We make construction kits and sell them from a catalogue to school technology departments and training labs. Teachers ask for a three-axis tabletop robot arm with a soft gripper, which pupils can program to sort small fruit.

1. We expect to sell 1,000 a year. Works cost should stay under €240, including the share of new tooling.
2. It lifts 100 g, and takes soft objects from 20 to 50 mm across without bruising them.
3. It picks from the bench 160 mm out from its turning axis, and swings through at least 150°, so that it can pick on one side and set down on the other.
4. It stands free on a school bench, without clamps, and doesn't tip with the full load held out in any direction.
5. Apart from the moving arm, it fits within 400 x 200 mm. It weighs no more than 2 kg, so that a pupil can carry it.
6. It runs a 40-minute lesson from its own battery. It recharges from the 12 V adaptors that schools already have, with a 5.5 x 2.1 mm plug. Programs go in over a USB lead with a type B plug.
7. Pupils write the programs. No program may make the grip squeeze harder than intended or burn out a motor, and one switch must stop everything that moves.
8. Pupils must be able to build onto it with our existing range, which has 3.2 mm peg holes at a pitch of 6 mm in parts 6 mm thick.
9. A small camera looks at the bench in front of the arm, for lessons on vision.
10. It is used indoors, in a dry classroom, by pupils who pull on leads.
11. We are a moulder of small plastic parts. Our presses take nothing longer than 160 mm, and two people assemble the product with hand tools.

## Design

**What the lesson asks of the arm**

1. *Load case.* I budget 190 g for the gripper, 120 g for the forearm with its servo, 50 g for the upper arm, 90 g for the turret and 1,050 g for the base: 1.5 kg in all. For the servos, the worst pose is close to the arm held out level with 100 g in the fingers.

2. *Links.* The shoulder axis is 109 mm above the bench and 20 mm behind the turning axis. The upper arm is 100 mm long, and the forearm 136 mm to the gripper's axis. The fingertips hang 73.5 mm below the forearm's line. With the upper arm 80° forward of upright and the forearm 18° below level, the middle of the tips is −20 + 98.5 + 129.3 − 22.7 = 185 mm out and 14 mm above the bench. With three axes the hand tilts with the forearm, by 18° here and 28° at 160 mm out. There the front and rear finger faces differ by 42 × sin 28° = 20 mm in height, as much as the smallest fruit measures. The hub must therefore sit tilted on its post, at an angle still to be worked out.

**Soft fingers without weight at the wrist**

3. *Air or tendons.* Silicone fingers could be pulled by cords from a servo in the hand. That servo's 62 g would add 0.062 × 9.81 × 0.236 = 0.14 N m at the shoulder, and four cords would need equal lengths. Air shares itself among the fingers, and its pump and valves can sit in the base. I choose air.

4. *Finger layout.* Four fingers stand on a circle of 70 mm, with opposite faces 60 mm apart, so a 50 mm fruit goes in between. A curl of 22° over 65 mm brings each face to 30 − 24 = 6 mm from the axis, which is enough for a 20 mm fruit.

5. *Grip force.* 35 kPa on a chamber of 215 mm², about 5.5 mm off the layer that doesn't stretch, gives 0.04 N m, or 0.6 N at the tip. Curling to a small fruit uses up perhaps a third of the pressure. That leaves about 1.7 N over four fingers, so 100 g needs a friction coefficient near 0.6. This must be tested on real fruit.

6. *A limit that no program can pass.* A mechanical relief valve opens at 35 kPa and passes the pump's whole flow by 40, under the solenoid valves' 47 kPa. At rest both valves shut the line, so the fingers stay closed when the power goes.

**Three equal servos and one bracket**

7. *Torque.* The shoulder needs 9.81 × (0.29 × 0.236 + 0.12 × 0.125 + 0.05 × 0.05) = 0.84 N m, and the elbow about 0.4. A standard 40 x 20 servo gives 1.48 N m running and 1.89 stalled. I use one type on all three axes, which serves the price. Such a servo holds only about 0.6 N m for good, so the controller limits the dwell at full reach.

8. *Joints.* At shoulder and elbow, a link held on the horn alone would hang its whole side load on the servo. A U-shaped link straddles the servo instead, with the horn on one cheek and a 3 x 8 x 4 flanged bearing on the other. The base joint has no second bearing. The servo's own bearings carry up to about 0.9 N m of tipping there, with the arm folded over backward, which I chose for low height and few parts. The servo's maker must confirm that load, or the turret needs a bearing of its own.

9. *Sheet metal.* All brackets are 2 mm aluminium 5052-H32, laser-cut and bent, since 1,000 a year doesn't pay for press tools. One servo bracket serves three times. Two U brackets screwed web to web make the 100 mm upper arm. A stalled servo drives one cheek only and twists the web. Away from the holes that gives 3 × 1,890 / (24 × 2²) = 59 MPa, about half the alloy's shear yield. In the row of holes 9.6 mm of each web is left, but the two share the torque: 3 × 945 / (9.6 × 2²) = 74 MPa, about two thirds.

10. *Forearm.* An L bracket carries a turned 6061 post of 10.5 mm. A jammed hand with the elbow stalled puts 1.89 / 0.136 = 14 N on it. The L bracket's foot is the weakest place, with 14 × 109 / 13.9 = 110 MPa against a yield strength of about 190.

**A base longer than the press**

11. *Blocks.* A one-piece tray over 300 mm long won't fit the 160 mm presses. I build the base from ABS peg blocks on the range's own 6 mm pitch. The longest is 138 mm, or 143.6 over its pegs. Pupils get building holes all over it.

12. *Peg fit.* Pegs of 3.22 mm in 3.2 mm holes hold by hand force. An ordinary moulding scatter of 0.1 mm would leave some loose, so the mould pins are lapped to a gauge. Blocks that carry cases have one round peg in a row, and the others are diamond-shaped, to take up pitch error.

13. *Arm loads bypass the top pegs.* The deck under the arm is screwed through the blocks into six standoffs from the floor, which pass the load to the floor blocks and their many pegs.

14. *Equipment as counterweight.* The pump box stands behind the arm, with the battery and controller stacked between them. The 79 mm controller placed behind the box would make the base 337 + 79 = 416 mm long, which is over the limit.

15. *Cases.* The battery and camera cases are laser-cut acrylic panels, which saves their moulds. The pump box, controller case, hub and finger clamps are mouldings with 2 mm walls, apart from the 1.6 mm clear lid.

**Power that is hard to miswire**

16. A 7.4 V, 1,700 mAh pack feeds servos rated 6 to 8.4 V directly, with no converter. At 0.84 N m a servo draws about 3 × 0.84 / 1.89 = 1.3 A. Its resettable fuse holds 1.5 A and trips by 3. The rocker switch cuts servos, pump and controller together.

17. The pack's socket has a 2.5 mm pin, so the charger's 2.1 mm plug doesn't fit it. The driver board's power leads have unlike plugs. The three servo plugs are alike, and so are those of pump and valves, so they have to be marked.

18. Servo leads and the feed hose hang in bows on the left side. Ties take a pull from the arm's side before it reaches a plug or barb. The shoulder's lead has the least slack, about 10 mm by estimate, so try it through the full range.

**Making**

- ABS: injection moulded. The blocks' pegs lie in the parting plane.
- Fingers: moulded in silicone, open on one side for the core, then closed with a die-cut strip.
- Post and hose tails: turned from bar.
- Bought: servos, bearings, pump, valves, fittings, manifold, battery and camera module.

**Assembly and service**

1. Peg floor, rails and walls. Fit the standoffs and top blocks, then the deck with its bracket and servo.
2. Add the shoulder bracket and servo, the upper arm with its bearings pressed in, and the forearm.
3. Tighten each air fitting in its tail before the tail goes into the silicone. Clamp the fingers into the hub and screw the hub to the post.
4. Screw on the pump box from below. Peg on battery, controller and camera.
5. Plug in the pack last, then test for leaks.

Once the pack is unplugged and the controller is pulled off its pegs, the battery case lifts off too and is exchanged whole. The pump box opens only after it comes off the base, so its repair is our job.

**Check against the brief**

1. Volume and cost: not costed. Parts, labour and the moulds' share must be priced against €240 before release. The repeated servo and brackets and the unmoulded cases serve the aim.
2. 100 g: the servos carry it for moves. Grip and bruising are to be tested. Size range met between the fingers, 12 to 60 mm, but picking 20 mm fruit off the bench stays open until the hub is tilted.
3. Reach met, 185 mm. Swing met, 180°.
4. Tipping: not shown even at rest, since the margin is smaller than the mass budget's likely error, so to be tested. The worst pose is the arm swung fully to one side and folded over backward, with the hand 182 mm outside the base's edge: 0.29 × 182 + 0.12 × 71 = 61 kg mm works against at least 1.05 × 60 = 63. A 300 g steel plate on the base's centreline must raise that to 1.35 × 60 = 81. A full-torque jerk can still rock the base, so the controller ramps its moves, in firmware that no program may change. At switch-on it doesn't know where the arm stands, so the servos must be a type that reports its angle.
5. Size met, 337 x about 166 mm with hoses. Mass met without the brakes, 1.5 kg by estimate, or 1.8 with the steel plate. That leaves 0.2 kg for both brakes.
6. Lesson time: to be tested; 40 minutes allows 2.5 A on average. Adaptor met, with a 5.5 x 2.1 mm jack for 10 to 20 V, and USB with a type B socket.
7. Pressure limit met by design, 40 kPa at most. Motor protection to be tested: the fuse lets 1.3 A pass for good, so a long hold at full reach relies on the controller's limit. A separate cut-off, out of the programs' reach, must switch off any servo whose current, as a root mean square, passes 3 × 0.6 / 1.89 = 0.95 A, so that short dips don't reset it; a heating test must confirm this limit and set the averaging time. The pump has only the 5 A main fuse, so it needs a cut-off too. Switch missed in part: it cuts every drive, but there are no brakes, so a raised arm sinks. Shoulder and elbow need brakes that a spring closes when their servo loses power, and that hold at least 0.84 and 0.4 N m plus the load of their own weight. They must catch by teeth, since friction brakes this strong are too heavy and draw too much; weight, current, price and jolt must still be worked out.
8. Building range met, with 3.2 mm holes at 6 mm in 6 mm blocks, subject to the peg fit on first shots.
9. Camera fitted. Its lens looks level, 30 mm above the bench, so how much of the bench it sees is to be tested. It must be raised and tilted down, since its case clears the bench by only 0.5 mm; height and angle follow from its field of view.
10. Pulled leads: met in part. The arm's and the camera's leads are tied, to be tested, but a pull on the leads between the cases still reaches the plugs at the controller and the pack. Every lead at the controller, the arm's and the camera's too, needs a tie to the controller's case just before its plug. The pack's lead needs one to the base, so that the battery case still lifts off.
11. Press size met, 143.6 mm. Hand tools: met, except that clinch nuts and bearings need a small hand press and the threaded inserts a hot iron. Whether two people can build 1,000 a year must be timed.

The model that follows doesn't have these changes yet. Please don't release the arm to schools before all of them are in and the tests named above are passed.

design.py (build123d, millimetres) builds the pieces and their assembly, and ends with product, the parts list, where each made piece names the folder of its shop programs. Its other words: bodies: what moves as one, the first standing still; joins: how the copies of a body hold; joints: a tree, each at 0 in the pose drawn; stops: copies that meet at the end of a range; cables: drawn only; order: each copy with the way it comes from, and how far; show: about six seconds of the product at work; carries: the load of its use; yearly: how many are made in a year; spec: the ratings, loads, sizes and flows of such a product; drives: what moves each axis; tools: tool points with their payload. Part 1 of 3:

FILE: design.py
"""Educational three-axis arm with a pneumatic soft gripper, on a base of peg blocks."""

import functools
import math

from build123d import *


BASE_YAW, SHOULDER_LEAN, FOREARM_RISE = 6, 30, 3
PAYLOAD_KG = 0.1

# Peg blocks and frames
PITCH = 6
BLOCK_T, BLOCK_WEB, BLOCK_RIM = 6, 1.2, 1.2  # web
RING_D, HOLE_D = 5.2, 3.2
WEB_R = 0.3  # at the roots of rings and rim
AXLE_RING_D, AXLE_COLUMNS = 7.2, (-36, 0, 36)
AXLE_HOLE_D = 4
PEG_L, PEG_CHAMFER = 2.8, 0.4
PEG_D = HOLE_D + 0.02  # an elastic hand fit, 30 N a peg; the block moulds' pins and peg cavities are lapped to a gauge
PEG_SEAT = 25.4 / 8 + 0.03  # in acrylic, by an oversize 1/8 inch reamer, for 7 MPa round the hole
DIAMOND = (2.6, 5)  # diagonals of a diamond peg, along its row and across; it grips on two lands 1 mm wide
FRAME_W, FRAME_T, FRAME_END = 12, 3, 5

# Base
FLOOR_HOLES = 19
FLOOR_X = [-297 + 6 * PITCH * k for k in range(8)]
FLOOR_Z = FRAME_T + BLOCK_T / 2
FLOOR_TOP = FRAME_T + BLOCK_T
RAIL_X = [-99, -171, -243]
RAIL_Y = FLOOR_HOLES * PITCH / 2 + FRAME_T / 2
FOOT_X, FOOT_Y = -169.5, -6
WALL_H = 5 * PITCH
FRONT_X, CROSS_X, SIDE_X, SIDE_Y = -3, -27, -33, 72
FRONT_Z = FRAME_T + WALL_H / 2
CAP_X, CAP_Y = -15, (-54, 0, 54)
PEDESTAL_X, PEDESTAL_Y = -99, 30
PEDESTAL_TOP = FLOOR_TOP + WALL_H
TOP_X, TOP_Y = (-141, -105, -45), 18
DECK_X, DECK_Z, DECK_L, DECK_W, DECK_PITCH = -81, PEDESTAL_TOP + BLOCK_T, 108, 60, 12
DECK_SCREWS = [(x, y) for x in (-48, -12, 36) for y in (-12, 12)]
STANDOFF_AF, STANDOFF_THREAD = 5.5, 8  # under the deck's screws, and in the battery case
TIE_X, TIE_W, TIE_T = -123, 2.5, 1
LEAD_TIE_X, LEAD_TIE_Z, LEAD_BUNDLE = -111, 27, 4.2  # round the servos' leads, on the far wall

# Sheet brackets, with the usual horn pattern: four M3 on a circle of 14 round a hole of 8
SHEET, BEND_R = 2, 2
M3_CLEAR, HORN_PCD, PIVOT_D = 3.2, 14, 8
CLINCH_HOLE, BEARING_BORE, LEAD_IN = 4.2, 7.99, 0.3
HORN_HOLES = [(HORN_PCD / 2, 0), (0, HORN_PCD / 2), (-HORN_PCD / 2, 0), (0, -HORN_PCD / 2)]
BRACKET_W, BRACKET_H, BRACKET_DROP, IDLER_TOP = 41, 33.5, 14, 11
WING_W, WING_FROM, TAB_Z, TAB_TOP = 59, 7, 29.9, 10
RELIEF_W, RELIEF_FROM = 2, 25.7
MOUNT_Z, LOW_MOUNT_Z, WING_HOLES = 22.9, 12.9, (12.5, 21.5)
LINK_W, U_LEG, U_INNER = 24, 50, 50
U_LEG_HOLES, U_WEB_HOLE = (17.5, 34), 16
L_W, L_HEEL, L_FACE = 24, 8, 44
BACKING_FROM, BACKING_TO = 9, 38

# Standard servo, 40 x 20, with ear holes on 49 x 10 and a 25-tooth spline; heights from the ears' underside
SERVO_L, SERVO_W, SERVO_OFFSET = 40, 20, 10
SERVO_BOTTOM, SERVO_MIDDLE, SERVO_TOP, SERVO_CREST = -25, (-18.5, -4.5), 9.5, 13
EAR_L, EAR_T, EAR_X, EAR_Y = 54, 3, 24.5, 5
SPLINE_D, SPLINE_TEETH, SPLINE_TOP = 5.9, 25, 17
HORN_D, HORN_T, HORN_HUB, HORN_FACE = 20, 3, 4, 18
LEAD_Z = -21.5

# Idler bearing F693, 3 x 8 x 4
BEARING_W, BEARING_FLANGE_D, BEARING_FLANGE_T = 4, 9.5, 0.9
PIVOT_NUT_L = 3  # a clinch standoff, whose end is the shoulder for the inner ring

# Axes
J1_X, J1_Y = -70, SERVO_OFFSET
DECK_TOP = DECK_Z + SHEET
J1_Z = DECK_TOP + TAB_Z + HORN_FACE
J2_BACK = 2 * SERVO_OFFSET
UPPER_ARM, FOREARM = 2 * U_LEG, 136
BASE_BOLTS = [(s * SERVO_OFFSET, HORN_PCD / 2) for s in (-1, 1)] + [(s * (SERVO_OFFSET + HORN_PCD / 2), 0) for s in (-1, 1)]

# Post
POST_D, POST_L, POST_FLANGE_D, POST_FLANGE_T = 10.5, 81, 20, 3
POST_PILOT_D, POST_PILOT_L = 7.8, 1.5
POST_SCREWS = (66, 74)

# Gripper hub and clamps; heights from the hub's underside
HUB_T, HUB_D, HUB_ARM_W, HUB_ARM_R, HUB_DROP = 18, 60, 36, 38.8, 7.5
HUB_PLAY, HUB_RIB, HUB_BOSS_D = 0.1, 1.4, 7
FINGER_R, FINGER_ANGLES = 35, (45, 135, 225, 315)
CLAMP_T, CLAMP_CROWN, CLAMP_CROWN_W = 5.5, 9, 20
CLAMP_SCREW, CLAMP_BOSS_D, CLAMP_BOSS_H, CLAMP_HOLE = 13, 15, 1.2, 3.4
NECK_SQUEEZE = 0.5
NUT_AF, NUT_T, NUT_PLAY = 5.5, 2.4, 0.2  # ISO 4032 M3, in a trap
INSERT_D, INSERT_L, INSERT_BOSS_D = 4, 4, 7.2

# Finger; x outward from the neck's axis, z from the hub's underside
FINGER_W, FINGER_FLAT, FINGER_BACK = 21, -5, 13.5
RIBS, RIB_PITCH, RIB_EDGE, SLIT_W, SLIT_ROOT = 9, 6, 0.6, 1, 3
RIB_END = -RIBS * RIB_PITCH
TIP_Z, TIP_W, TIP_BACK = -66, 11, 0.5
NECK_D, NECK_TOP, COLLAR_D, COLLAR_T = 14, 28, 18, 6
FACE_T, CHAMBER_W, CHAMBER_WALL, CHANNEL_W, CHANNEL_BACK = 2, 2, 2, 3, 1
NIPPLE_D, NIPPLE_L, NIPPLE_BORE, NIPPLE_THREAD = 7, 24, 4.2, 6
NIPPLE_AF, NIPPLE_HEAD, NIPPLE_LEAD_IN, NECK_BORE = 8, 6, 2, 6.4
GROOVE_D, GROOVE_W, GROOVES = 6, 1.5, (10.5, 14.5)
FINGER_OPEN, FINGER_SHUT = -15, 22
RELIEF_KPA = 35  # a free finger shuts at about 15 kPa

# Push-in fittings for 4 x 2.5 hose
HOSE_D, HOSE_BORE = 4, 2.5
FITTING_D, FITTING_L, FITTING_RING, RELEASE_H = 10.4, 11, 1.2, 3
MANIFOLD_X, MANIFOLD_D, MANIFOLD_L, MANIFOLD_PITCH, MANIFOLD_REACH = 9.5, 11, 51, 11.5, 17
MANIFOLD_SCREW_X, MANIFOLD_SCREW_Y, MANIFOLD_LUG_H = -9, 17.5, 13

# Pump box; heights from the floor's underside
BOX_X, BOX_Z = -251, FRAME_W + 0.2
BOX_L, BOX_H, BOX_R, WALL, DRAFT = 124, 69, 5, 2, 0.5
BOX_W = 122
CORNER_R, ROOT_R = WALL / 2, WALL / 4  # inside the mouldings: between walls, and at the roots of ribs and bosses
SWITCH_AT, SWITCH_CUT, SWITCH_BEZEL = (35.5, -44), (25, 11), (28, 13.5)
BOX_POSTS = [(x, y) for x in (-52, 50) for y in (-54, 54)]  # the box is opened off the base, as its maker's job
POST_TOP, POST_ROOT_D, POST_WALL = 53, 9.4, 1.3
BOSS_D, PILOT_D = 5.6, 2.4
BOX_FEET = [(x, y) for x in (-34, 14, 50) for y in (-42, 42)]
GROMMETS, GROMMET_HOLE = {"battery": (46, -14), "leads": (40, 46), "hose": (19, 49)}, 12
GROMMET_LIP, STOP_TIE = 1.4, 5.4
PUMP_AT, PUMP_MOTOR, PUMP_HEAD = (-34, -4, 27), (24.4, 31), (27, 30)
NOZZLE_X, NOZZLE_D, NOZZLE_L = 5, 3.4, 6
CLIP_Y, CLIP_D, CLIP_W, CLIP_SCREW, CRADLE_Y = -20, 30, 9, -19, 14
VALVE_X, VALVE_Y, VALVE_SIZE, VALVE_HEAD, VALVE_SCREW = (-3, 41), 12, (15, 20, 13), 8, 5
VENTS = [(19, y) for y in (-2, 4, 10, 16)]
CROSS_AT, CROSS_ARM, CROSS_W, CROSS_H = (19, 26, 35), 9, 8, 14
CHARGE_AT = (-2, 47)  # in the top, with free air over it

# Boards
VOLTS, BOARD_T = 7.4, 1.6
DRIVER_AT, DRIVER_SIZE, DRIVER_HOLES = (12, -33, 10), (64, 48), (56, 40)
DRIVER_SOCKETS = {"battery": (-17, -15), "switch": (13.5, -15), "out": (23.5, 0),
                  "pump": (-18, 18), "inflate": (-8, 18), "evacuate": (18.5, 18), "charge": (-27.7, 4), "link": (6, 4)}
POWER_WAYS = {"battery": 2, "switch": 4, "out": 3}  # no two alike, so that these leads can't be swapped
CHARGE_TURN = 90  # the charging lead's socket lies along the board's edge
SENSOR_AT, SENSOR_H = (7, 15), 10
VH2, XH2, XH4, XH6 = (7.9, 8.5, 9.5, 7), (7.4, 5.8, 7, 2.8), (12.4, 5.8, 7, 2.8), (17.4, 5.8, 7, 2.8)  # JST: the socket's width, thickness and depth, and what the plug stands out
VH3, VH4, XH3 = (11.8, *VH2[1:]), (15.8, *VH2[1:]), (9.9, *XH2[1:])
PLUG_GRIP, HEADER_PITCH, PIN_L = 0.04, 2.54, 6
VH_PITCH, XH_PITCH, VH_HOLE, VH_SET_BACK = 3.96, 2.5, 1.7, 13.4

# Battery case
PANEL = 3
BATTERY_X, BATTERY_Z = -141, DECK_Z + 2 * PITCH
RISER_X = (-141, -153)
CASE_L, CASE_W, CASE_IN, CASE_EAR = 45, 86, 22, 3
END_TAB, SIDE_TAB, TAB_PLAY = 18, 50, 0.2
END_HOLE, JACK_HOLE, JACK_D = (11, 6.5, 8), (-33, 11, 8.2), 8  # along the wall, up, diameter
BARREL_D, BARREL_L, JACK_RIM, PACK_PIN, CHARGE_PIN = 5.5, 9, 2, 2.5, 2.1  # DC plugs; the charger's doesn't fit the pack's socket
ELBOW_PLUG = (10, 10.5, 17)  # the body's diameter and length, and its tail from the axis
CASE_POSTS = [(-9, y) for y in (-24, 24)]
PACK, PACK_AT, PACK_TAPE = (25, 74, 19), (6.5, 2.5), 2

# Controller; heights from the shell's underside
BEARER_X, BEARER_Z = (-132, -156), BATTERY_Z + CASE_IN + 2 * PANEL
CONTROL_X, CONTROL_Y, CONTROL_Z = -167, PITCH, BEARER_Z + PITCH
CONTROL_L, CONTROL_W, CONTROL_H, CONTROL_R = 79, 112, 19, 4
CONTROL_HOLE_Z, CONTROL_HOLES, LID_T, LID_PLAY = 9.5, 17, 1.6, 0.15
RIM_R, LID_TAB = 1, 6
CONTROL_POSTS = [(x, y) for x in (-27, 27) for y in (-30, 30)]
MAIN_Z, MAIN_L, MAIN_Y = 4, 73, (-53, 53)
MAIN_TOP = MAIN_Z + BOARD_T
NEAR_PORTS = {"motors": (-23, 20, 5.6), "sensors": (2, 20, 8.2), "usb": (21, 12.6, 11.1)}  # x, width, height
FAR_PORTS = {"link": (-22, 18.6, 9), "camera": (-3, 13.6, 9), "power": (11, 9.2, 10), "servos": (25.5, 14.5, 9)}
SERVO_PORT_PITCH = 2 * HEADER_PITCH
USB_B, USB_LUG_PITCH, USB_LUG_HOLE, USB_LUG_Y = (12, 16, 10.8), 12.04, 2.3, -45.2  # USB type B socket
KEY_X, KEY_Y, KEY_PITCH, KEY_W, KEY_TOP, KEY_PLAY = 23.5, -6, 7.5, 6, 22.5, 0.4
KEYS = [(KEY_X + KEY_PITCH * a, KEY_Y + KEY_PITCH * b) for a, b in ((0, 0), (1, 0), (0, 1), (-1, 0), (0, -1))]

# Camera; x across, y up, z forward from the back panel's rear face
CAMERA_X, CAMERA_Z = BLOCK_T, 24
CAMERA_W, CAMERA_H, CAMERA_IN = 46, 47, 8.6
CAMERA_ROWS, CAMERA_MOUNTS = (-18, 18), (-18, 6)
CAMERA_SCREWS = [(x, y) for x in (-15.5, 15.5) for y in (-11, 12)]
CAMERA_TAB, CAMERA_TABS, LENS_Y, LENS_D = 6, (-14, 14), 6, 8.5
MODULE_SIZE, MODULE_BACK = (38, 30), 4
CAMERA_PORT, CAMERA_VENTS = (-1, 11, 4.4), (-4, 0, 4)

UP = (Align.CENTER, Align.CENTER, Align.MIN)
DOWN = (Align.CENTER, Align.CENTER, Align.MAX)


def row(count, pitch=PITCH):
    return [(k - (count - 1) / 2) * pitch for k in range(count)]


def lean(height):
    return height * math.tan(math.radians(DRAFT))


def cored(d, depth):
    """A moulded hole from its mouth at the origin down to its size d, with draft for the core pin."""
    with BuildPart() as pin:
        Cone(d / 2, d / 2 + 1.2 * lean(depth), depth, align=DOWN)
    return pin.part


def level(part, z):
    """The flat faces of a part at one height."""
    return part.faces().filter_by(Plane.XY).filter_by_position(Axis.Z, z - 0.01, z + 0.01)


def roots(part, z):
    """The edges round all that stands on the faces at one height."""
    return [edge for face in level(part, z) for wire in face.inner_wires() for edge in wire.edges()]


# ---------------------------------------------------------------- peg blocks and frames
@functools.cache
def peg(diamond=False):
    along, across = (d / 2 for d in DIAMOND)
    with BuildPart() as part:
        Cylinder(PEG_D / 2, PEG_L, align=UP)
        chamfer(part.edges().group_by(Axis.Z)[-1], PEG_CHAMFER)
        if diamond:
            with BuildSketch():
                Polygon((along, 0), (0, across), (-along, 0), (0, -across))
            extrude(amount=PEG_L, mode=Mode.INTERSECT)
    return part.part


def peg_block(long, wide, axles=(), end_pegs=None, gaps=(), locator=None):
    """Rings on a web inside a rim, with pegs on the edges at every second hole.
    Where a block carries a case, only the peg at the locator is round; the others of its row are diamond pegs, which take up the error of the pitch"""
    length, width = long * PITCH, wide * PITCH
    plain = [(x, y) for x in row(long) for y in row(wide) if (x, y) not in axles]
    with BuildPart() as block:
        with BuildSketch():
            Rectangle(length, width)
            Rectangle(length - 2 * BLOCK_RIM, width - 2 * BLOCK_RIM, mode=Mode.SUBTRACT)
            with Locations(plain):
                Circle(RING_D / 2)
            if axles:
                with Locations(axles):
                    Circle(AXLE_RING_D / 2)
                Rectangle(length, width, mode=Mode.INTERSECT)
        extrude(amount=BLOCK_T / 2, both=True)
        Box(length, width, BLOCK_WEB)
        web = level(block, -BLOCK_WEB / 2) + level(block, BLOCK_WEB / 2)
        fillet(web.filter_by(lambda face: face.area > BLOCK_WEB ** 2).edges(), WEB_R)  # the nooks beside the wider rings are too small for it
        with BuildSketch():
            with Locations(plain):
                Circle(HOLE_D / 2)
            if axles:
                with Locations(axles):
                    Circle(AXLE_HOLE_D / 2)
        extrude(amount=BLOCK_T, both=True, mode=Mode.SUBTRACT)
        edge = [Plane((x, s * width / 2, 0), x_dir=(1, 0, 0), z_dir=(0, s, 0)) for x in row(long)[1::2] if x not in gaps for s in (-1, 1)]
        ends = [Plane((s * length / 2, y, 0), x_dir=(0, 1, 0), z_dir=(s, 0, 0)) for y in (row(wide)[1::2] if end_pegs is None else end_pegs) for s in (-1, 1)]
        diamonds = [plane for plane in edge if locator is not None and plane.origin.X != locator]
        with Locations([plane for plane in edge + ends if plane not in diamonds]):
            add(peg())
        if diamonds:
            with Locations(diamonds):
                add(peg(diamond=True))
    return block.part


def axle_holes(long, columns=AXLE_COLUMNS):
    """The wider holes of a block five holes wide: along both edges, and one at each end."""
    return [(x, s * 2 * PITCH) for x in columns for s in (-1, 1)] + [(x, 0) for x in (row(long)[0], row(long)[-1])]


def make_floor_block():
    return peg_block(FLOOR_HOLES, 5, axle_holes(FLOOR_HOLES), gaps=AXLE_COLUMNS)


def make_long_wall_block():
    return peg_block(23, 5, axle_holes(23), gaps=AXLE_COLUMNS)


def make_short_wall_block():
    return peg_block(11, 5, axle_holes(11, (0,)))


def make_square_block():
    return peg_block(5, 5, end_pegs=row(3, 2 * PITCH))


def make_bearer_block():
    return peg_block(11, 1, [(0, 0)], end_pegs=[0], locator=0)


def make_riser_block():
    return peg_block(7, 2, end_pegs=[], gaps=[0], locator=-2 * PITCH)


def make_camera_block():
    return peg_block(5, 1, end_pegs=[], locator=PITCH)


def frame(holes):
    with BuildPart() as strip:
        with BuildSketch():
            RectangleRounded((holes - 1) * PITCH + 2 * FRAME_END, FRAME_W, 1)
            with GridLocations(PITCH, 0, holes, 1):
                Circle(HOLE_D / 2, mode=Mode.SUBTRACT)
        extrude(amount=FRAME_T / 2, both=True)
    return strip.part


def make_short_frame():
    return frame(5)


def make_frame():
    return frame(11)


def make_long_frame():
    return frame(21)


# ---------------------------------------------------------------- sheet metal
def make_deck():
    bolts = [(J1_X - DECK_X - v, u) for u, v in BASE_BOLTS]
    grid = [(x, y) for x in row(9, DECK_PITCH) for y in row(5, DECK_PITCH) if all(math.dist((x, y), b) > 2 * M3_CLEAR for b in bolts)]
    with BuildPart() as deck:
        with BuildSketch():
            RectangleRounded(DECK_L, DECK_W, 2)
            with Locations(grid + bolts):
                Circle(M3_CLEAR / 2, mode=Mode.SUBTRACT)
        extrude(amount=SHEET)
    return deck.part


def bent_section(plane, outside, inside):
    """The section of a bent sheet, from the corners of its outer and its inner face."""
    with BuildSketch(plane) as section:
        with BuildLine():
            FilletPolyline(*outside, radius=BEND_R + SHEET)
            FilletPolyline(*inside, radius=BEND_R)
            Line(outside[0], inside[0])
            Line(outside[-1], inside[-1])
        make_face()
    return section.sketch


def horn_pattern(plane, centres, middle=PIVOT_D):
    with BuildSketch(plane) as pattern:
        with Locations(centres):
            Circle(middle / 2)
            with Locations(HORN_HOLES):
                Circle(M3_CLEAR / 2)
    return pattern.sketch


BRACKET_MOUNTS = [(-SERVO_OFFSET, MOUNT_Z), (SERVO_OFFSET, MOUNT_Z), (0, LOW_MOUNT_Z)]
IDLER_PIVOTS = [(-SERVO_OFFSET, 0), (SERVO_OFFSET, 0)]
EAR_HOLES = [(x, y) for x in (-EAR_X, EAR_X) for y in (-EAR_Y, EAR_Y)]


def make_servo_bracket():
    """Universal bracket: x along the servo, z along its shaft, the plate at -y."""
    back, face = -BRACKET_DROP, SHEET - BRACKET_DROP
    with BuildPart() as bracket:
        wall = bent_section(Plane.YZ, [(back, BRACKET_H), (back, 0), (IDLER_TOP, 0)], [(face, BRACKET_H), (face, SHEET), (IDLER_TOP, SHEET)])
        extrude(wall, BRACKET_W / 2, both=True)
        with Locations([(s * (BRACKET_W - RELIEF_W) / 2, back, RELIEF_FROM) for s in (-1, 1)]):
            Box(RELIEF_W, 3 * SHEET, BRACKET_H, align=UP, mode=Mode.SUBTRACT)
        for s in (-1, 1):
            wing = bent_section(Plane.YZ.offset(s * BRACKET_W / 2), [(back, WING_FROM), (back, TAB_Z), (TAB_TOP, TAB_Z)],
                                [(face, WING_FROM), (face, TAB_Z - SHEET), (TAB_TOP, TAB_Z - SHEET)])
            extrude(wing, (WING_W - BRACKET_W) / 2, dir=(s, 0, 0))
        fillet(bracket.edges().filter_by(Axis.Z).filter_by_position(Axis.Y, TAB_TOP, IDLER_TOP), 3)
        across = bracket.edges().filter_by(Axis.Y)
        fillet(across.group_by(Axis.Z)[-1] + [e for e in across.filter_by_position(Axis.Z, WING_FROM, WING_FROM + 1) if abs(e.center().X) > EAR_X], 2)
        extrude(horn_pattern(Plane.XZ, BRACKET_MOUNTS), BRACKET_DROP, mode=Mode.SUBTRACT)
        extrude(horn_pattern(Plane.XY, IDLER_PIVOTS, CLINCH_HOLE), SHEET, mode=Mode.SUBTRACT)
        with BuildSketch(Plane.XZ):
            with Locations([(x, z) for x in (-EAR_X, EAR_X) for z in WING_HOLES]):
                Circle(M3_CLEAR / 2)
        extrude(amount=BRACKET_DROP, mode=Mode.SUBTRACT)
        with Locations(Plane.XY.offset(TAB_Z)), Locations(EAR_HOLES):
            Hole(CLINCH_HOLE / 2, SHEET)
    return bracket.part


WEB_SCREWS = [(-HORN_PCD / 2, 0), (HORN_PCD / 2, 0), (0, -U_WEB_HOLE), (0, U_WEB_HOLE)]


def make_u_bracket():
    """Long U: the pivot along y through the origin, the web's outer face at z = U_LEG."""
    inner, outer, end = U_INNER / 2, U_INNER / 2 + SHEET, -LINK_W / 2
    with BuildPart() as bracket:
        section = bent_section(Plane.YZ, [(-outer, end), (-outer, U_LEG), (outer, U_LEG), (outer, end)],
                               [(-inner, end), (-inner, U_LEG - SHEET), (inner, U_LEG - SHEET), (inner, end)])
        extrude(section, LINK_W / 2, both=True)
        with BuildSketch(Plane.XZ):
            Rectangle(LINK_W, LINK_W / 2, align=(Align.CENTER, Align.MAX))
            Circle(LINK_W / 2, mode=Mode.SUBTRACT)
            with Locations([(0, z) for z in U_LEG_HOLES]):
                Circle(M3_CLEAR / 2)
        extrude(amount=outer, both=True, mode=Mode.SUBTRACT)
        extrude(horn_pattern(Plane.XZ, [(0, 0)], BEARING_BORE), outer, both=True, mode=Mode.SUBTRACT)
        seats = bracket.edges().filter_by(GeomType.CIRCLE).filter_by(lambda e: abs(2 * e.radius - BEARING_BORE) < 0.001)
        chamfer(seats.filter_by(lambda e: abs(e.arc_center.Y) > inner + 1), LEAD_IN)
        extrude(horn_pattern(Plane.XY.offset(U_LEG), [(0, 0)]), -SHEET, mode=Mode.SUBTRACT)
        with Locations(Plane.XY.offset(U_LEG)), Locations(WEB_SCREWS[2:]):
            Hole(M3_CLEAR / 2, SHEET)
    return bracket.part


L_SOLE = -BRACKET_DROP - SHEET


def make_l_bracket():
    """In the forearm's frame: the foot under the elbow bracket, the upright in front of the servo."""
    with BuildPart() as bracket:
        section = bent_section(Plane.XZ, [(L_HEEL, L_SOLE), (L_FACE, L_SOLE), (L_FACE, L_W / 2)],
                               [(L_HEEL, -BRACKET_DROP), (L_FACE - SHEET, -BRACKET_DROP), (L_FACE - SHEET, L_W / 2)])
        extrude(section, L_W / 2, both=True)
        with BuildSketch(Plane.YZ):
            Rectangle(L_W, L_W / 2, align=(Align.CENTER, Align.MIN))
            Circle(L_W / 2, mode=Mode.SUBTRACT)
        extrude(amount=L_FACE, mode=Mode.SUBTRACT)
        fillet(bracket.edges().filter_by(Axis.Z).group_by(Axis.X)[0], 3)
        extrude(horn_pattern(Plane.YZ, [(0, 0)]), L_FACE, mode=Mode.SUBTRACT)
        extrude(horn_pattern(Plane.XY.offset(L_SOLE), [(J2_BACK, 0)]), SHEET, mode=Mode.SUBTRACT)
    return bracket.part


def make_backing_plate():
    with BuildPart() as plate:
        with BuildSketch():
            with Locations((BACKING_FROM, 0)):
                RectangleRounded(BACKING_TO - BACKING_FROM, L_W, 2, align=(Align.MIN, Align.CENTER))
        extrude(amount=SHEET)
        extrude(horn_pattern(Plane.XY, [(J2_BACK, 0)]), SHEET, mode=Mode.SUBTRACT)
    return plate.part


# ---------------------------------------------------------------- forearm and gripper
def turned(profile):
    """A half section (radius, height) to revolve about z."""
    with BuildSketch(Plane.XZ) as section:
        with BuildLine():
            Polyline(*profile, close=True)
        make_face()
    return section.sketch


def make_post():
    pilot, flange, rod = POST_PILOT_D / 2, POST_FLANGE_D / 2, POST_D / 2
    with BuildPart() as post:
        revolve(turned([(0, -POST_PILOT_L), (pilot - 0.4, -POST_PILOT_L), (pilot, 0.4 - POST_PILOT_L), (pilot, 0), (flange, 0), (flange, POST_FLANGE_T - 0.4),
                        (flange - 0.4, POST_FLANGE_T), (rod, POST_FLANGE_T), (rod, POST_L - 0.8), (rod - 0.8, POST_L), (0, POST_L)]), Axis.Z)
        with Locations(HORN_HOLES):
            Cylinder(1.5, POST_FLANGE_T, align=UP, mode=Mode.SUBTRACT)
        with Locations([(0, 0, z) for z in POST_SCREWS]):
            Cylinder(1.5, POST_D + 1, rotation=(90, 0, 0), mode=Mode.SUBTRACT)
    return post.part


def neck_section(plane, diameter, flat=FINGER_FLAT, centre=0):
    """Round toward the outside, square toward the flat face."""
    with BuildSketch(plane) as section:
        with BuildLine():
            Polyline((centre, diameter / 2), (flat, diameter / 2), (flat, -diameter / 2), (centre, -diameter / 2))
            ThreePointArc((centre, -diameter / 2), (centre + diameter / 2, 0), (centre, diameter / 2))
        make_face()
    return section.sketch


HUB_POST_SCREWS = [(L_FACE + z - FOREARM, 0) for z in POST_SCREWS]
MANIFOLD_SCREWS = [(MANIFOLD_X + MANIFOLD_SCREW_X, s * MANIFOLD_SCREW_Y) for s in (-1, 1)]


POST_END = L_FACE + POST_L - FOREARM
HUB_HOLE_DEPTH = 2 * WALL + NUT_T + HUB_RIB
HUB_HOLES = [Rot(0, 0, a) * Plane((HUB_ARM_R, s * CLAMP_SCREW, HUB_T / 2), x_dir=(0, 1, 0), z_dir=(1, 0, 0)).location for a in FINGER_ANGLES for s in (-1, 1)]


def hub_outline(inset):
    with BuildSketch() as outline:
        Circle(HUB_D / 2 - inset)
        with PolarLocations(0, 2, FINGER_ANGLES[0], 180):
            Rectangle(2 * (HUB_ARM_R - inset), HUB_ARM_W - 2 * inset)
        with PolarLocations(FINGER_R + FINGER_FLAT + NECK_SQUEEZE - inset, 4, FINGER_ANGLES[0]):
            Rectangle(NECK_D, NECK_D + 2 * inset, align=(Align.MIN, Align.CENTER), mode=Mode.SUBTRACT)
    return outline.sketch


def nut_traps(plane):
    """Round each clamp nut: a cheek against one flat, opposite the arm's wall, and a rib behind it"""
    back, cheek = HUB_ARM_R - WALL - NUT_T - NUT_PLAY, CLAMP_SCREW - NUT_AF / 2
    with BuildSketch(plane) as traps:
        for side in (-1, 1):
            with PolarLocations(0, 4, FINGER_ANGLES[0]):
                with Locations((back - HUB_RIB / 2, side * CLAMP_SCREW)):
                    Rectangle(HUB_RIB, NUT_AF + WALL)
                with Locations((back + NUT_T / 2, side * (cheek - WALL / 2))):
                    Rectangle(NUT_T + 2 * HUB_RIB, WALL)
    return traps.sketch


def hub_room():
    """The hollow under the hub, less its ribs and bosses; it runs on below the rim, as the mould's core does"""
    roof, middle = HUB_T - WALL, sum(x for x, _ in HUB_POST_SCREWS) / 2
    with BuildPart() as room:
        extrude(hub_outline(WALL), roof, both=True)
        draft(room.faces().filter_by(Plane.XY, reverse=True), Plane.XY, DRAFT)
        with BuildSketch(Plane.XY.offset(roof)):
            with Locations((middle, 0)):
                Rectangle(WALL, HUB_ARM_W + 2 * WALL)
            with Locations((POST_END, 0)):
                Rectangle(2 * WALL, POST_D + 3 * WALL)
            with Locations((POST_END, 0)):
                Rectangle(HUB_D, HUB_RIB, align=(Align.MIN, Align.CENTER))
            with Locations((MANIFOLD_SCREWS[0][0], 0)):
                Rectangle(HUB_RIB, HUB_D + WALL)
        extrude(amount=-roof, mode=Mode.SUBTRACT)
        with BuildSketch(Plane.XY.offset(roof)), Locations(HUB_POST_SCREWS):
            Rectangle(HUB_BOSS_D, HUB_BOSS_D)
        extrude(amount=HUB_DROP - roof, mode=Mode.SUBTRACT)
        with BuildSketch(Plane.XY.offset(roof)), Locations(MANIFOLD_SCREWS):
            Circle(INSERT_D)
        extrude(amount=-2 * INSERT_L, mode=Mode.SUBTRACT)
        extrude(nut_traps(Plane.XY.offset(roof)), HUB_T / 2 - NUT_AF - roof, mode=Mode.SUBTRACT)
        with BuildSketch(Plane.XY.offset(roof)), PolarLocations(HUB_ARM_R - WALL - NUT_T / 2, 4, FINGER_ANGLES[0]):  # stops that centre the nuts on their holes
            with GridLocations(0, 2 * CLAMP_SCREW, 1, 2):
                Rectangle(NUT_T + WALL, HUB_RIB)
        extrude(amount=HUB_T / 2 + NUT_AF / math.sqrt(3) - roof, mode=Mode.SUBTRACT)
        draft(room.faces().filter_by(lambda face: abs(face.normal_at().Z) < 0.001), Plane.XY.offset(roof), DRAFT)
        fillet(level(room, roof).edges(), ROOT_R)
    return room.part


def post_seat():
    """The bore for the post, with its lead-in"""
    bore, mouth = (POST_D + HUB_PLAY) / 2, HUB_D / 2 + POST_END
    with BuildPart() as seat:
        with Locations(Plane((POST_END, 0, HUB_DROP), z_dir=(-1, 0, 0))):
            Cone(bore, bore + lean(HUB_D), HUB_D, align=UP)
            with Locations((0, 0, mouth - 1.2)):
                Cone(bore, bore + 0.9, 1.2, align=UP)
            with Locations((0, 0, mouth)):
                Cylinder(bore + 0.9, HUB_D, align=UP)
    return seat.part


def moulded_hub():
    with BuildPart() as hub:
        extrude(hub_outline(0), HUB_T, taper=DRAFT)
        add(hub_room(), mode=Mode.SUBTRACT)
        add(post_seat(), mode=Mode.SUBTRACT)
        with Locations(Plane.XY.offset(HUB_T)):
            with Locations(HUB_POST_SCREWS):
                add(cored(CLAMP_HOLE, HUB_T - HUB_DROP), mode=Mode.SUBTRACT)
            with Locations(MANIFOLD_SCREWS):
                add(cored(INSERT_D - 0.2, 2 * INSERT_L + 0.5), mode=Mode.SUBTRACT)
    return hub.part


def make_hub():
    with BuildPart() as hub:
        add(moulded_hub())
        with Locations(HUB_HOLES):
            Hole(CLAMP_HOLE / 2, HUB_HOLE_DEPTH)
    return hub.part


CLAMP_SEAT = FINGER_R - HUB_ARM_R - NECK_SQUEEZE
CLAMP_HOLES = [(s * CLAMP_SCREW, HUB_T / 2) for s in (-1, 1)]


def clamp_body(inset):
    """x outward from the face toward the hub, with draft that way."""
    ear, half = CLAMP_T - inset, HUB_ARM_W / 2
    with BuildPart() as body:
        with BuildSketch():
            with BuildLine():
                Polyline((ear, CLAMP_CROWN_W / 2), (ear, half), (0, half), (0, -half), (ear, -half), (ear, -CLAMP_CROWN_W / 2))
                ThreePointArc((ear, -CLAMP_CROWN_W / 2), (CLAMP_CROWN - inset, 0), (ear, CLAMP_CROWN_W / 2))
            make_face()
        extrude(amount=HUB_T)
        if not inset:
            with BuildSketch(Plane.YZ.offset(CLAMP_T)), Locations(CLAMP_HOLES):
                RegularPolygon(CLAMP_BOSS_D / 2, 8, major_radius=False, rotation=22.5)
            extrude(amount=CLAMP_BOSS_H, taper=60)
        with BuildSketch(Plane.YZ), Locations((0, HUB_T / 2)):
            Rectangle(HUB_ARM_W - 2 * inset, HUB_T - 2 * inset)
        extrude(amount=CLAMP_CROWN + 1, taper=DRAFT, mode=Mode.INTERSECT)
    return body.part


def clamp_room():
    """Pockets in the back, either side of a rib that bites on the finger's neck"""
    with BuildPart() as room:
        add(clamp_body(WALL))
        with BuildSketch(Plane.YZ.offset(CLAMP_CROWN)), Locations((0, HUB_T / 2)):
            Rectangle(HUB_ARM_W, WALL)
            with GridLocations(HUB_ARM_W, 0, 2, 1):
                SlotCenterToCenter(HUB_ARM_W - 2 * CLAMP_SCREW, HUB_BOSS_D)
        extrude(amount=-CLAMP_CROWN, taper=2 * DRAFT, mode=Mode.SUBTRACT)
        with Locations((CLAMP_SEAT, 0)):
            Cylinder(NECK_D / 2, HUB_T, align=UP)
    return room.part


def make_finger_clamp():
    with BuildPart() as clamp:
        add(clamp_body(0))
        add(clamp_room(), mode=Mode.SUBTRACT)
        with Locations(Plane.YZ.offset(CLAMP_CROWN)), Locations(CLAMP_HOLES):
            add(cored(CLAMP_HOLE, CLAMP_CROWN), mode=Mode.SUBTRACT)
    return clamp.part


def finger_outline(plane):
    with BuildSketch(plane) as outline:
        with BuildLine():
            Polyline((FINGER_W / 2, -SLIT_W), (FINGER_W / 2, RIB_END), (TIP_W / 2, TIP_Z), (-TIP_W / 2, TIP_Z), (-FINGER_W / 2, RIB_END), (-FINGER_W / 2, -SLIT_W), close=True)
        make_face()
    return outline.sketch


CHAMBER_Z = [-SLIT_W - (RIB_PITCH - SLIT_W) / 2 - k * RIB_PITCH for k in range(RIBS)]


def finger_skin():
    """The finger's body before its chambers are cored."""
    bond, crown = FINGER_FLAT + FACE_T, FINGER_BACK - FINGER_W / 2
    with BuildPart() as finger:
        extrude(neck_section(Plane.XY.offset(-SLIT_W), FINGER_W, bond, crown), -SLIT_W - TIP_Z, dir=(0, 0, -1))
        extrude(finger_outline(Plane.YZ), 2 * FINGER_BACK, both=True, mode=Mode.INTERSECT)
        with BuildSketch(Plane.XZ):
            with BuildLine():
                RadiusArc((TIP_BACK, TIP_Z), (FINGER_BACK + 1, RIB_END), 15)
                Polyline((FINGER_BACK + 1, RIB_END), (FINGER_BACK + 1, TIP_Z), (TIP_BACK, TIP_Z))
            make_face()
            with Locations([(SLIT_ROOT, -k * RIB_PITCH) for k in range(1, RIBS)]):
                Rectangle(FINGER_BACK, SLIT_W, align=(Align.MIN, Align.MAX))
        extrude(amount=FINGER_W, both=True, mode=Mode.SUBTRACT)
        crests = finger.edges().filter_by(GeomType.CIRCLE).filter_by(lambda e: abs(e.radius - FINGER_W / 2) < 0.01 and RIB_END + RIB_PITCH / 2 < e.arc_center.Z < -RIB_PITCH / 2)
        chamfer(crests, RIB_EDGE)
        extrude(neck_section(Plane.XY.offset(-SLIT_W), NECK_D), NECK_TOP + SLIT_W, dir=(0, 0, 1))
        with Locations((bond, 0, 0)):  # shoulders that bear under the hub
            Box(SLIT_ROOT - bond, FINGER_W, SLIT_W, align=(Align.MIN, Align.CENTER, Align.MAX))
        extrude(neck_section(Plane.XY.offset(NECK_TOP), COLLAR_D), COLLAR_T, dir=(0, 0, -1))
    return finger.part


def finger_chambers():
    """A chamber in each rib and the channel that joins them, open toward the face"""
    bond, crown = FINGER_FLAT + FACE_T, FINGER_BACK - FINGER_W / 2
    with BuildPart() as chambers:
        for z in CHAMBER_Z:
            extrude(neck_section(Plane.XY.offset(z), FINGER_W - 2 * CHAMBER_WALL, bond, crown), CHAMBER_W / 2, both=True)
        with Locations((bond, 0, CHAMBER_Z[0])):
            Box(CHANNEL_BACK - bond, CHANNEL_W, CHAMBER_Z[0] - CHAMBER_Z[-1], align=(Align.MIN, Align.CENTER, Align.MAX))
    return chambers.part


def tail_grooves():
    with BuildPart() as rings:
        with BuildSketch(Plane.XZ), Locations([(GROOVE_D / 2, -depth) for depth in GROOVES]):
            Rectangle(NIPPLE_D, GROOVE_W, align=(Align.MIN, Align.MAX))
        revolve(axis=Axis.Z)
    return rings.part


def finger_inlet():
    """The socket for the neck insert, which stretches it, with beads that lie in its grooves, and the way on to the first chamber"""
    top, bottom = NECK_TOP - NIPPLE_L, CHAMBER_Z[0] + CHAMBER_W / 2
    with BuildPart() as inlet:
        with BuildSketch(Plane.XY.offset(NECK_TOP)):
            RegularPolygon(NIPPLE_AF / 2, 6, major_radius=False, rotation=30)
        extrude(amount=-NIPPLE_HEAD)
        with Locations((0, 0, NECK_TOP)):
            Cylinder(NECK_BORE / 2, NIPPLE_L, align=DOWN)
            add(tail_grooves(), mode=Mode.SUBTRACT)
        with Locations((0, 0, bottom)):
            Cone(HOSE_BORE / 2, NIPPLE_BORE / 2, top - bottom, align=UP)
    return inlet.part


def make_finger():
    with BuildPart() as finger:
        add(finger_skin())
        add(finger_chambers(), mode=Mode.SUBTRACT)
        add(finger_inlet(), mode=Mode.SUBTRACT)
    return finger.part


def make_finger_face():
    with BuildPart() as face:
        extrude(finger_outline(Plane.XY), FACE_T, dir=(0, 0, 1))
    return face.part


def make_neck_insert():
    """Hose tail with an M5 thread. A spanner holds its hexagon while the fitting is tightened; then it is pushed into the neck, which the clamp squeezes onto it"""
    with BuildPart() as tail:
        with BuildSketch():
            RegularPolygon(NIPPLE_AF / 2, 6, major_radius=False)
        extrude(amount=-NIPPLE_HEAD)
        revolve(turned([(0, 0), (NIPPLE_D / 2, 0), (NIPPLE_D / 2, NIPPLE_LEAD_IN - NIPPLE_L), (GROOVE_D / 2, -NIPPLE_L), (0, -NIPPLE_L)]), Axis.Z)
        add(tail_grooves(), mode=Mode.SUBTRACT)
        CounterBoreHole(NIPPLE_BORE / 2, 2.5, NIPPLE_THREAD)
    return tail.part


# ---------------------------------------------------------------- pump box
def box_room():
    """The inside of the cover, with a lead-in that clears the roots of the floor's lips and posts."""
    with BuildPart() as room:
        with BuildSketch(Plane.XY.offset(WALL)):
            RectangleRounded(BOX_L - 2 * WALL, BOX_W - 2 * WALL, BOX_R - WALL)
        extrude(amount=BOX_H - 2 * WALL, taper=DRAFT)
        fillet(room.edges().group_by(Axis.Z)[-1], CORNER_R)
        with BuildSketch(Plane.XY.offset(WALL)):
            RectangleRounded(BOX_L - 2 * (WALL - ROOT_R), BOX_W - 2 * (WALL - ROOT_R), BOX_R - WALL + ROOT_R)
        extrude(amount=2 * ROOT_R, taper=45)
    return room.part


def make_box_cover():
    with BuildPart() as cover:
        with BuildSketch(Plane.XY.offset(WALL)):
            RectangleRounded(BOX_L, BOX_W, BOX_R)
        extrude(amount=BOX_H - WALL, taper=DRAFT)
        chamfer(cover.edges().group_by(Axis.Z)[-1], 0.5)
        add(box_room(), mode=Mode.SUBTRACT)
        with BuildSketch(Plane.XY.offset(BOX_H - WALL)):  # ribs from the bosses to the wall
            with Locations([(x, math.copysign(BOX_W / 2 - 2 * WALL, y)) for x, y in BOX_POSTS]):
                Rectangle(POST_WALL, 2 * WALL)
        extrude(amount=POST_TOP + 1 - BOX_H + WALL, taper=DRAFT)
        with Locations([(x, y, POST_TOP) for x, y in BOX_POSTS]):
            Cone(INSERT_BOSS_D / 2, INSERT_BOSS_D / 2 + lean(BOX_H - POST_TOP), BOX_H - WALL - POST_TOP, align=UP)
            add(cored(INSERT_D - 0.3, BOX_H - WALL - POST_TOP - 0.5), rotation=(180, 0, 0), mode=Mode.SUBTRACT)
        with BuildSketch(Plane.XY.offset(BOX_H)):
            with Locations(SWITCH_AT):
                Rectangle(*SWITCH_CUT)
            with Locations(list(GROMMETS.values())):
                Circle(GROMMET_HOLE / 2)
            with Locations(CHARGE_AT):
                Circle(JACK_HOLE[2] / 2)
        extrude(amount=-WALL, mode=Mode.SUBTRACT)
    return cover.part


DRIVER_BOSSES = [(DRIVER_AT[0] + x, DRIVER_AT[1] + y) for x in row(2, DRIVER_HOLES[0]) for y in row(2, DRIVER_HOLES[1])]
CLIP_BOSS = (PUMP_AT[0] + CLIP_SCREW, CLIP_Y, PUMP_AT[2] - CLIP_D / 2)
VALVE_SCREWS = [(x, VALVE_Y + s * VALVE_SCREW) for x in VALVE_X for s in (-1, 1)]
POST_PLATE, FOOT_H = 2, BOX_Z - FLOOR_TOP
CROSS_POST = (*CROSS_AT[:2], CROSS_AT[2] - CROSS_H / 2)
HOLLOW_POSTS = [(x, y, POST_TOP) for x, y in BOX_POSTS] + [CROSS_POST]


def make_box_floor():
    root = POST_ROOT_D / 2
    with BuildPart() as floor:
        with BuildSketch():
            RectangleRounded(BOX_L, BOX_W, BOX_R)
        extrude(amount=WALL)
        chamfer(floor.edges().group_by(Axis.Z)[-1], 0.5)
        with BuildSketch(Plane.XY.offset(WALL)):  # lips that locate the cover
            with GridLocations(BOX_L - 2 * WALL - 1.8, 0, 2, 1):
                Rectangle(1.4, BOX_W - 40)
            with GridLocations(0, BOX_W - 2 * WALL - 1.8, 1, 2):
                Rectangle(BOX_L - 40, 1.4)
        extrude(amount=2.5)
        for x, y, top in HOLLOW_POSTS:  # for the screws of the cover and the hose cross
            with Locations((x, y)):
                Cone(root, root - lean(top), top, align=UP)
                Cone(root - POST_WALL, root - POST_WALL - lean(top), top - POST_PLATE, align=UP, mode=Mode.SUBTRACT)
                Cylinder(CLAMP_HOLE / 2, top, align=UP, mode=Mode.SUBTRACT)
        with Locations(BOX_FEET):  # feet, screwed from under the floor blocks
            Cylinder(BOSS_D / 2, FOOT_H, align=DOWN)
            Cone(BOSS_D / 2, BOSS_D / 2 - lean(8), 7, align=UP)
            with Locations((0, 0, -FOOT_H)):
                add(cored(PILOT_D - 0.2, FOOT_H + 5.5), rotation=(180, 0, 0), mode=Mode.SUBTRACT)
        for x, y, top in [CLIP_BOSS] + [(x, y, DRIVER_AT[2]) for x, y in DRIVER_BOSSES]:
            with Locations((x, y, WALL)):
                Cone(BOSS_D / 2 + lean(top), BOSS_D / 2, top - WALL, align=UP)
            with Locations((x, y, top)):
                add(cored(PILOT_D - 0.2, top - 1.4), mode=Mode.SUBTRACT)
        with BuildSketch(Plane.XY.offset(WALL)):  # cradle under the pump's head
            with GridLocations(0, 10, 1, 2), Locations((PUMP_AT[0], CRADLE_Y)):
                Rectangle(20, 1.6)
        extrude(amount=PUMP_AT[2] - PUMP_HEAD[0] / 2 + 1, taper=DRAFT)
        with Locations((PUMP_AT[0], CRADLE_Y, PUMP_AT[2])):
            Cylinder(PUMP_HEAD[0] / 2, 20, rotation=(90, 0, 0), mode=Mode.SUBTRACT)
        fillet(roots(floor, WALL) + roots(floor, 0), ROOT_R)
        with BuildSketch():
            with Locations(VALVE_SCREWS):
                Circle(1.1)
            with Locations(VENTS):
                SlotOverall(16, 2.5)
        extrude(amount=WALL, mode=Mode.SUBTRACT)
    return floor.part


def make_driver_board():
    with BuildPart() as board:
        with BuildSketch():
            RectangleRounded(*DRIVER_SIZE, 2)
            with GridLocations(*DRIVER_HOLES, 2, 2):
                Circle(M3_CLEAR / 2, mode=Mode.SUBTRACT)
            for name, ways in POWER_WAYS.items():
                with Locations(DRIVER_SOCKETS[name]), GridLocations(VH_PITCH, 0, ways, 1):
                    Circle(VH_HOLE / 2, mode=Mode.SUBTRACT)
        extrude(amount=BOARD_T)
    return board.part


# ---------------------------------------------------------------- battery case
BOTTOM_SEATS = [(x - BATTERY_X, y) for x in RISER_X for y in row(2, 4 * PITCH)]
TOP_SEATS = [(x - BATTERY_X, y) for x in BEARER_X for y in row(5, 2 * PITCH)]


def case_plate(ear, rows, seats):
    """Top or bottom panel, notched for the walls' tabs, with rows of holes; those that take pegs are reamed."""
    holes = [(x, y) for x in rows for y in row(11) if all(math.dist((x, y), p) >= PITCH for p in CASE_POSTS)]
    with BuildPart() as plate:
        with BuildSketch():
            RectangleRounded(CASE_L + 2 * ear, CASE_W + 2 * ear, 1 + ear / 2)
            with GridLocations(0, CASE_W + 2 * PANEL, 1, 2):
                Rectangle(END_TAB + TAB_PLAY, 4 * PANEL, mode=Mode.SUBTRACT)
            with GridLocations(CASE_L + 2 * PANEL, 0, 2, 1):
                Rectangle(4 * PANEL, SIDE_TAB + TAB_PLAY, mode=Mode.SUBTRACT)
            with Locations(holes + CASE_POSTS):
                Circle(HOLE_D / 2, mode=Mode.SUBTRACT)
            with Locations(seats):
                Circle(PEG_SEAT / 2, mode=Mode.SUBTRACT)
        extrude(amount=PANEL)
    return plate.part


def make_battery_bottom():
    return case_plate(CASE_EAR, row(3, 2 * PITCH), BOTTOM_SEATS)


def make_battery_top():
    return case_plate(0, (-15, -9, 9, 15), TOP_SEATS)


def tabbed_wall(length, height, tab, holes=(), tabs=(0,)):
    with BuildPart() as wall:
        with BuildSketch():
            Rectangle(length, height)
            with Locations([(x, 0) for x in tabs]):
                Rectangle(tab, height + 2 * PANEL)
            for along, up, d in holes:
                with Locations((along, up - height / 2)):
                    Circle(d / 2, mode=Mode.SUBTRACT)
        extrude(amount=PANEL)
    return wall.part


def make_battery_end():
    return tabbed_wall(CASE_L, CASE_IN, END_TAB, [END_HOLE])


def make_battery_front():
    return tabbed_wall(CASE_W - 2 * PANEL, CASE_IN, SIDE_TAB)


def make_battery_back():
    return tabbed_wall(CASE_W - 2 * PANEL, CASE_IN, SIDE_TAB, [JACK_HOLE])


# ---------------------------------------------------------------- controller
LID_Z = CONTROL_H - LID_T


def shell_room():
    """The inside, and the notch in the front rim for the lid's tab."""
    with BuildPart() as room:
        with BuildSketch(Plane.XY.offset(CONTROL_H)):
            RectangleRounded(CONTROL_L - 2 * WALL, CONTROL_W - 2 * WALL, CONTROL_R - WALL)
        extrude(amount=WALL - CONTROL_H, taper=DRAFT)
        fillet(room.edges().group_by(Axis.Z)[0], CORNER_R)
        with Locations((CONTROL_L / 2, 0, LID_Z)):
            Box(4 * WALL, LID_TAB + 2 * LID_PLAY, LID_T, align=UP)
    return room.part


def shell_windows(side):
    """What pierces the near (-1) or the far (1) wall."""
    with BuildPart() as windows:
        for x, width, height in (NEAR_PORTS if side < 0 else FAR_PORTS).values():
            with Locations((x, side * CONTROL_W / 2, MAIN_TOP - 0.2)):
                Box(width, 4 * WALL, height + 0.2, align=UP)
    return windows.part


def shell_peg_holes(side):
    """The row of peg holes in the front (1) or the rear (-1) wall."""
    with BuildPart() as holes:
        with Locations([(side * CONTROL_L / 2, y, CONTROL_HOLE_Z) for y in row(CONTROL_HOLES)]):
            Cylinder(HOLE_D / 2, 4 * WALL, rotation=(0, 90, 0))
    return holes.part

def make_controller_shell():
    with BuildPart() as shell:
        with BuildSketch(Plane.XY.offset(CONTROL_H)):
            RectangleRounded(CONTROL_L, CONTROL_W, CONTROL_R)
        extrude(amount=-CONTROL_H, taper=DRAFT)
        fillet(shell.edges().group_by(Axis.Z)[0], 2)
        fillet(shell.edges().group_by(Axis.Z)[-1], RIM_R)
        add(shell_room(), mode=Mode.SUBTRACT)
        for side in (-1, 1):
            add(shell_windows(side), mode=Mode.SUBTRACT)
            add(shell_peg_holes(side), mode=Mode.SUBTRACT)
        with Locations([(x, y, WALL) for x, y in CONTROL_POSTS]):
            Cylinder(2.6, MAIN_Z - WALL, align=UP)
        fillet(roots(shell, WALL), ROOT_R)
        with BuildSketch():
            with Locations(CONTROL_POSTS):
                Circle(1.25)
            with Locations([(x - CONTROL_X, y) for x in BEARER_X for y in row(13)]):
                Circle(HOLE_D / 2)
        extrude(amount=MAIN_Z, mode=Mode.SUBTRACT)
    return shell.part


def make_controller_lid():
    inset = WALL + LID_PLAY
    rim = [(x, y) for x in row(12) for y in row(18) if (abs(x) == row(12)[-1] or abs(y) == row(18)[-1]) and all(math.dist((x, y), k) > KEY_W for k in KEYS)]
    with BuildPart() as lid:
        with BuildSketch(Plane.XY.offset(LID_Z)):
            RectangleRounded(CONTROL_L - 2 * inset, CONTROL_W - 2 * inset, CONTROL_R - inset)
            with Locations((CONTROL_L / 2 - RIM_R / 2, 0)):
                Rectangle(2 * WALL, LID_TAB, align=(Align.MAX, Align.CENTER))
            with Locations(rim):
                Circle(HOLE_D / 2, mode=Mode.SUBTRACT)
            with Locations((KEY_X, KEY_Y)), PolarLocations(0, 2, 0, 180):
                RectangleRounded(2 * KEY_PITCH + KEY_W + 2 * KEY_PLAY, KEY_W + 2 * KEY_PLAY, 1, mode=Mode.SUBTRACT)
        extrude(amount=LID_T)
        with Locations([(x, y, MAIN_TOP) for x, y in CONTROL_POSTS]):
            Cone(2.2, 2.2 + lean(LID_Z), LID_Z - MAIN_TOP, align=UP)
            add(cored(1.7, LID_Z - MAIN_TOP - 1.5), rotation=(180, 0, 0), mode=Mode.SUBTRACT)
    return lid.part


def make_controller_board():
    with BuildPart() as board:
        with BuildSketch():
            with Locations((0, MAIN_Y[0])):
                RectangleRounded(MAIN_L, MAIN_Y[1] - MAIN_Y[0], 2, align=(Align.CENTER, Align.MIN))
            with Locations(CONTROL_POSTS):
                Circle(1.35, mode=Mode.SUBTRACT)
            with Locations((FAR_PORTS["power"][0], MAIN_Y[1] - VH_SET_BACK)), GridLocations(VH_PITCH, 0, 2, 1):
                Circle(VH_HOLE / 2, mode=Mode.SUBTRACT)
            with Locations((NEAR_PORTS["usb"][0], USB_LUG_Y)), GridLocations(USB_LUG_PITCH, 0, 2, 1):
                Circle(USB_LUG_HOLE / 2, mode=Mode.SUBTRACT)
        extrude(amount=BOARD_T)
    return board.part


# ---------------------------------------------------------------- camera case
def camera_panel(rows):
    with BuildSketch() as panel:
        RectangleRounded(CAMERA_W, CAMERA_H, 2.5)
        with Locations([(x, y) for x in row(2, CAMERA_W) for y in CAMERA_TABS]):
            Rectangle(2 * PANEL, CAMERA_TAB + TAB_PLAY, mode=Mode.SUBTRACT)
        with Locations([(x, y) for x in row(5) for y in rows]):
            Circle(HOLE_D / 2, mode=Mode.SUBTRACT)
        with Locations(CAMERA_SCREWS):
            Circle(1.1, mode=Mode.SUBTRACT)
    return panel.sketch


CAMERA_SEATS = [(x, y) for x in row(2, 2 * PITCH) for y in CAMERA_MOUNTS]


def make_camera_back():
    with BuildPart() as panel:
        extrude(camera_panel({*CAMERA_ROWS, *CAMERA_MOUNTS}), PANEL)
        with Locations(CAMERA_SEATS):
            Hole(PEG_SEAT / 2)
    return panel.part


def make_camera_front():
    with BuildPart() as panel:
        extrude(camera_panel(CAMERA_ROWS), PANEL)
        with BuildSketch():
            with Locations((0, LENS_Y)):
                Circle(LENS_D / 2 + 0.5)
            with Locations([(x, -6.5) for x in CAMERA_VENTS]):
                SlotOverall(7.5, 2.2, rotation=90)
        extrude(amount=PANEL, mode=Mode.SUBTRACT)
    return panel.part


def make_camera_side():
    middle, length, depth = CAMERA_PORT
    with BuildPart() as side:
        add(tabbed_wall(CAMERA_H - 5, CAMERA_IN, CAMERA_TAB, tabs=CAMERA_TABS))
        with Locations((middle, -CAMERA_IN / 2, 0)):
            Box(length, 2 * depth, PANEL, align=UP, mode=Mode.SUBTRACT)
    return side.part


def make_camera_end():
    with BuildPart() as end:
        Box(CAMERA_W - 2 * PANEL, CAMERA_IN, PANEL, align=UP)
    return end.part


# ---------------------------------------------------------------- bought: fasteners
HEADS = {"ISO7380": {3: (5.7, 1.65)}, "ISO7045": {2: (4, 1.6), 3: (5.6, 2.4)}, "ISO4762": {3: (5.5, 3)}, "TAPPING": {2.2: (4.2, 1.83), 2.9: (5.5, 2.41)}}


@functools.cache
def screw(kind, d, length):
    across, high = HEADS[kind][d]
    r, head = d / 2, across / 2
    tip = [(0, -length), (0.1 * d, -length), (r, 0.8 * d - length)] if kind == "TAPPING" else [(0, -length), (0.38 * d, -length), (r, 0.12 * d - length)]
    crown = {"ISO7380": [(head, 0.25), (0.9 * head, 0.42 * high), (0.68 * head, 0.78 * high), (0.44 * head, high)],
             "ISO4762": [(head, high - 0.3), (head - 0.25, high)]}.get(kind, [(head, 0.45 * high), (0.85 * head, 0.78 * high), (0.58 * head, high)])
    with BuildPart() as part:
        revolve(turned(tip + [(r, 0), (head, 0)] + crown + [(0, high)]), Axis.Z)
        with BuildSketch(Plane.XY.offset(high)):
            if kind in ("ISO7380", "ISO4762"):
                RegularPolygon(1 if kind == "ISO7380" else 1.25, 6, major_radius=False)
            else:
                Rectangle(0.5 * across, 0.13 * across)
                Rectangle(0.13 * across, 0.5 * across)
        extrude(amount=-0.6 * high, mode=Mode.SUBTRACT)
    return part.part


def nut(d, flats, high):
    corner, bevel = flats / math.sqrt(3) + 0.1, 0.14 * high
    with BuildPart() as part:
        with BuildSketch():
            RegularPolygon(flats / 2, 6, major_radius=False)
        extrude(amount=high)
        revolve(turned([(d / 2, 0), (0.49 * flats, 0), (corner, bevel), (corner, high - bevel), (0.49 * flats, high), (d / 2, high)]), Axis.Z, mode=Mode.INTERSECT)
    return part.part


def make_lock_nut():
    with BuildPart() as part:
        add(nut(3, 5.5, 2.4))
        with Locations((0, 0, 2.4)):
            Cone(2.6, 2.2, 1.6, align=UP)
        Cylinder(1.5, 4, align=UP, mode=Mode.SUBTRACT)
    return part.part


def standoff(length):
    with BuildPart() as part:
        with BuildSketch():
            RegularPolygon(STANDOFF_AF / 2, 6, major_radius=False, rotation=30)
        extrude(amount=length)
        with Locations((0, 0, 0), (0, 0, length - STANDOFF_THREAD)):
            Cylinder(1.5, STANDOFF_THREAD, align=UP, mode=Mode.SUBTRACT)
    return part.part


def tie(wide, high, radius):
    """A cable tie drawn tight round a section in the xy plane, its head toward x."""
    with BuildPart() as part:
        with BuildSketch():
            RectangleRounded(wide + 2 * TIE_T, high + 2 * TIE_T, radius + TIE_T)
            RectangleRounded(wide, high, radius, mode=Mode.SUBTRACT)
        extrude(amount=TIE_W / 2, both=True)
        with Locations((wide / 2 + TIE_T / 2, -TIE_T, TIE_W / 2)):
            Box(3.5, 3.5, 2 * TIE_W - 1, align=(Align.MIN, Align.CENTER, Align.MAX))
    return part.part


def make_clinch_nut():
    with BuildPart() as part:
        Cylinder(3.15, 1.5, align=UP)
        Cylinder(CLINCH_HOLE / 2, 0.9, align=DOWN)
        Hole(1.5)
    return part.part


def sleeve(bore, outside, high, align=UP):
    with BuildPart() as part:
        Cylinder(outside / 2, high, align=align)
        Cylinder(bore / 2, high, align=align, mode=Mode.SUBTRACT)
    return part.part


# ---------------------------------------------------------------- bought: servo and idler bearing
def servo_section(bottom, top):
    with BuildPart() as part:
        with BuildSketch(Plane.XY.offset(bottom)), Locations((SERVO_OFFSET, 0)):
            RectangleRounded(SERVO_L, SERVO_W, 1.5)
        extrude(amount=top - bottom)
    return part.part


SERVO_BOSS_TOP, OUTPUT_ROOT = SERVO_CREST + 0.5, 3
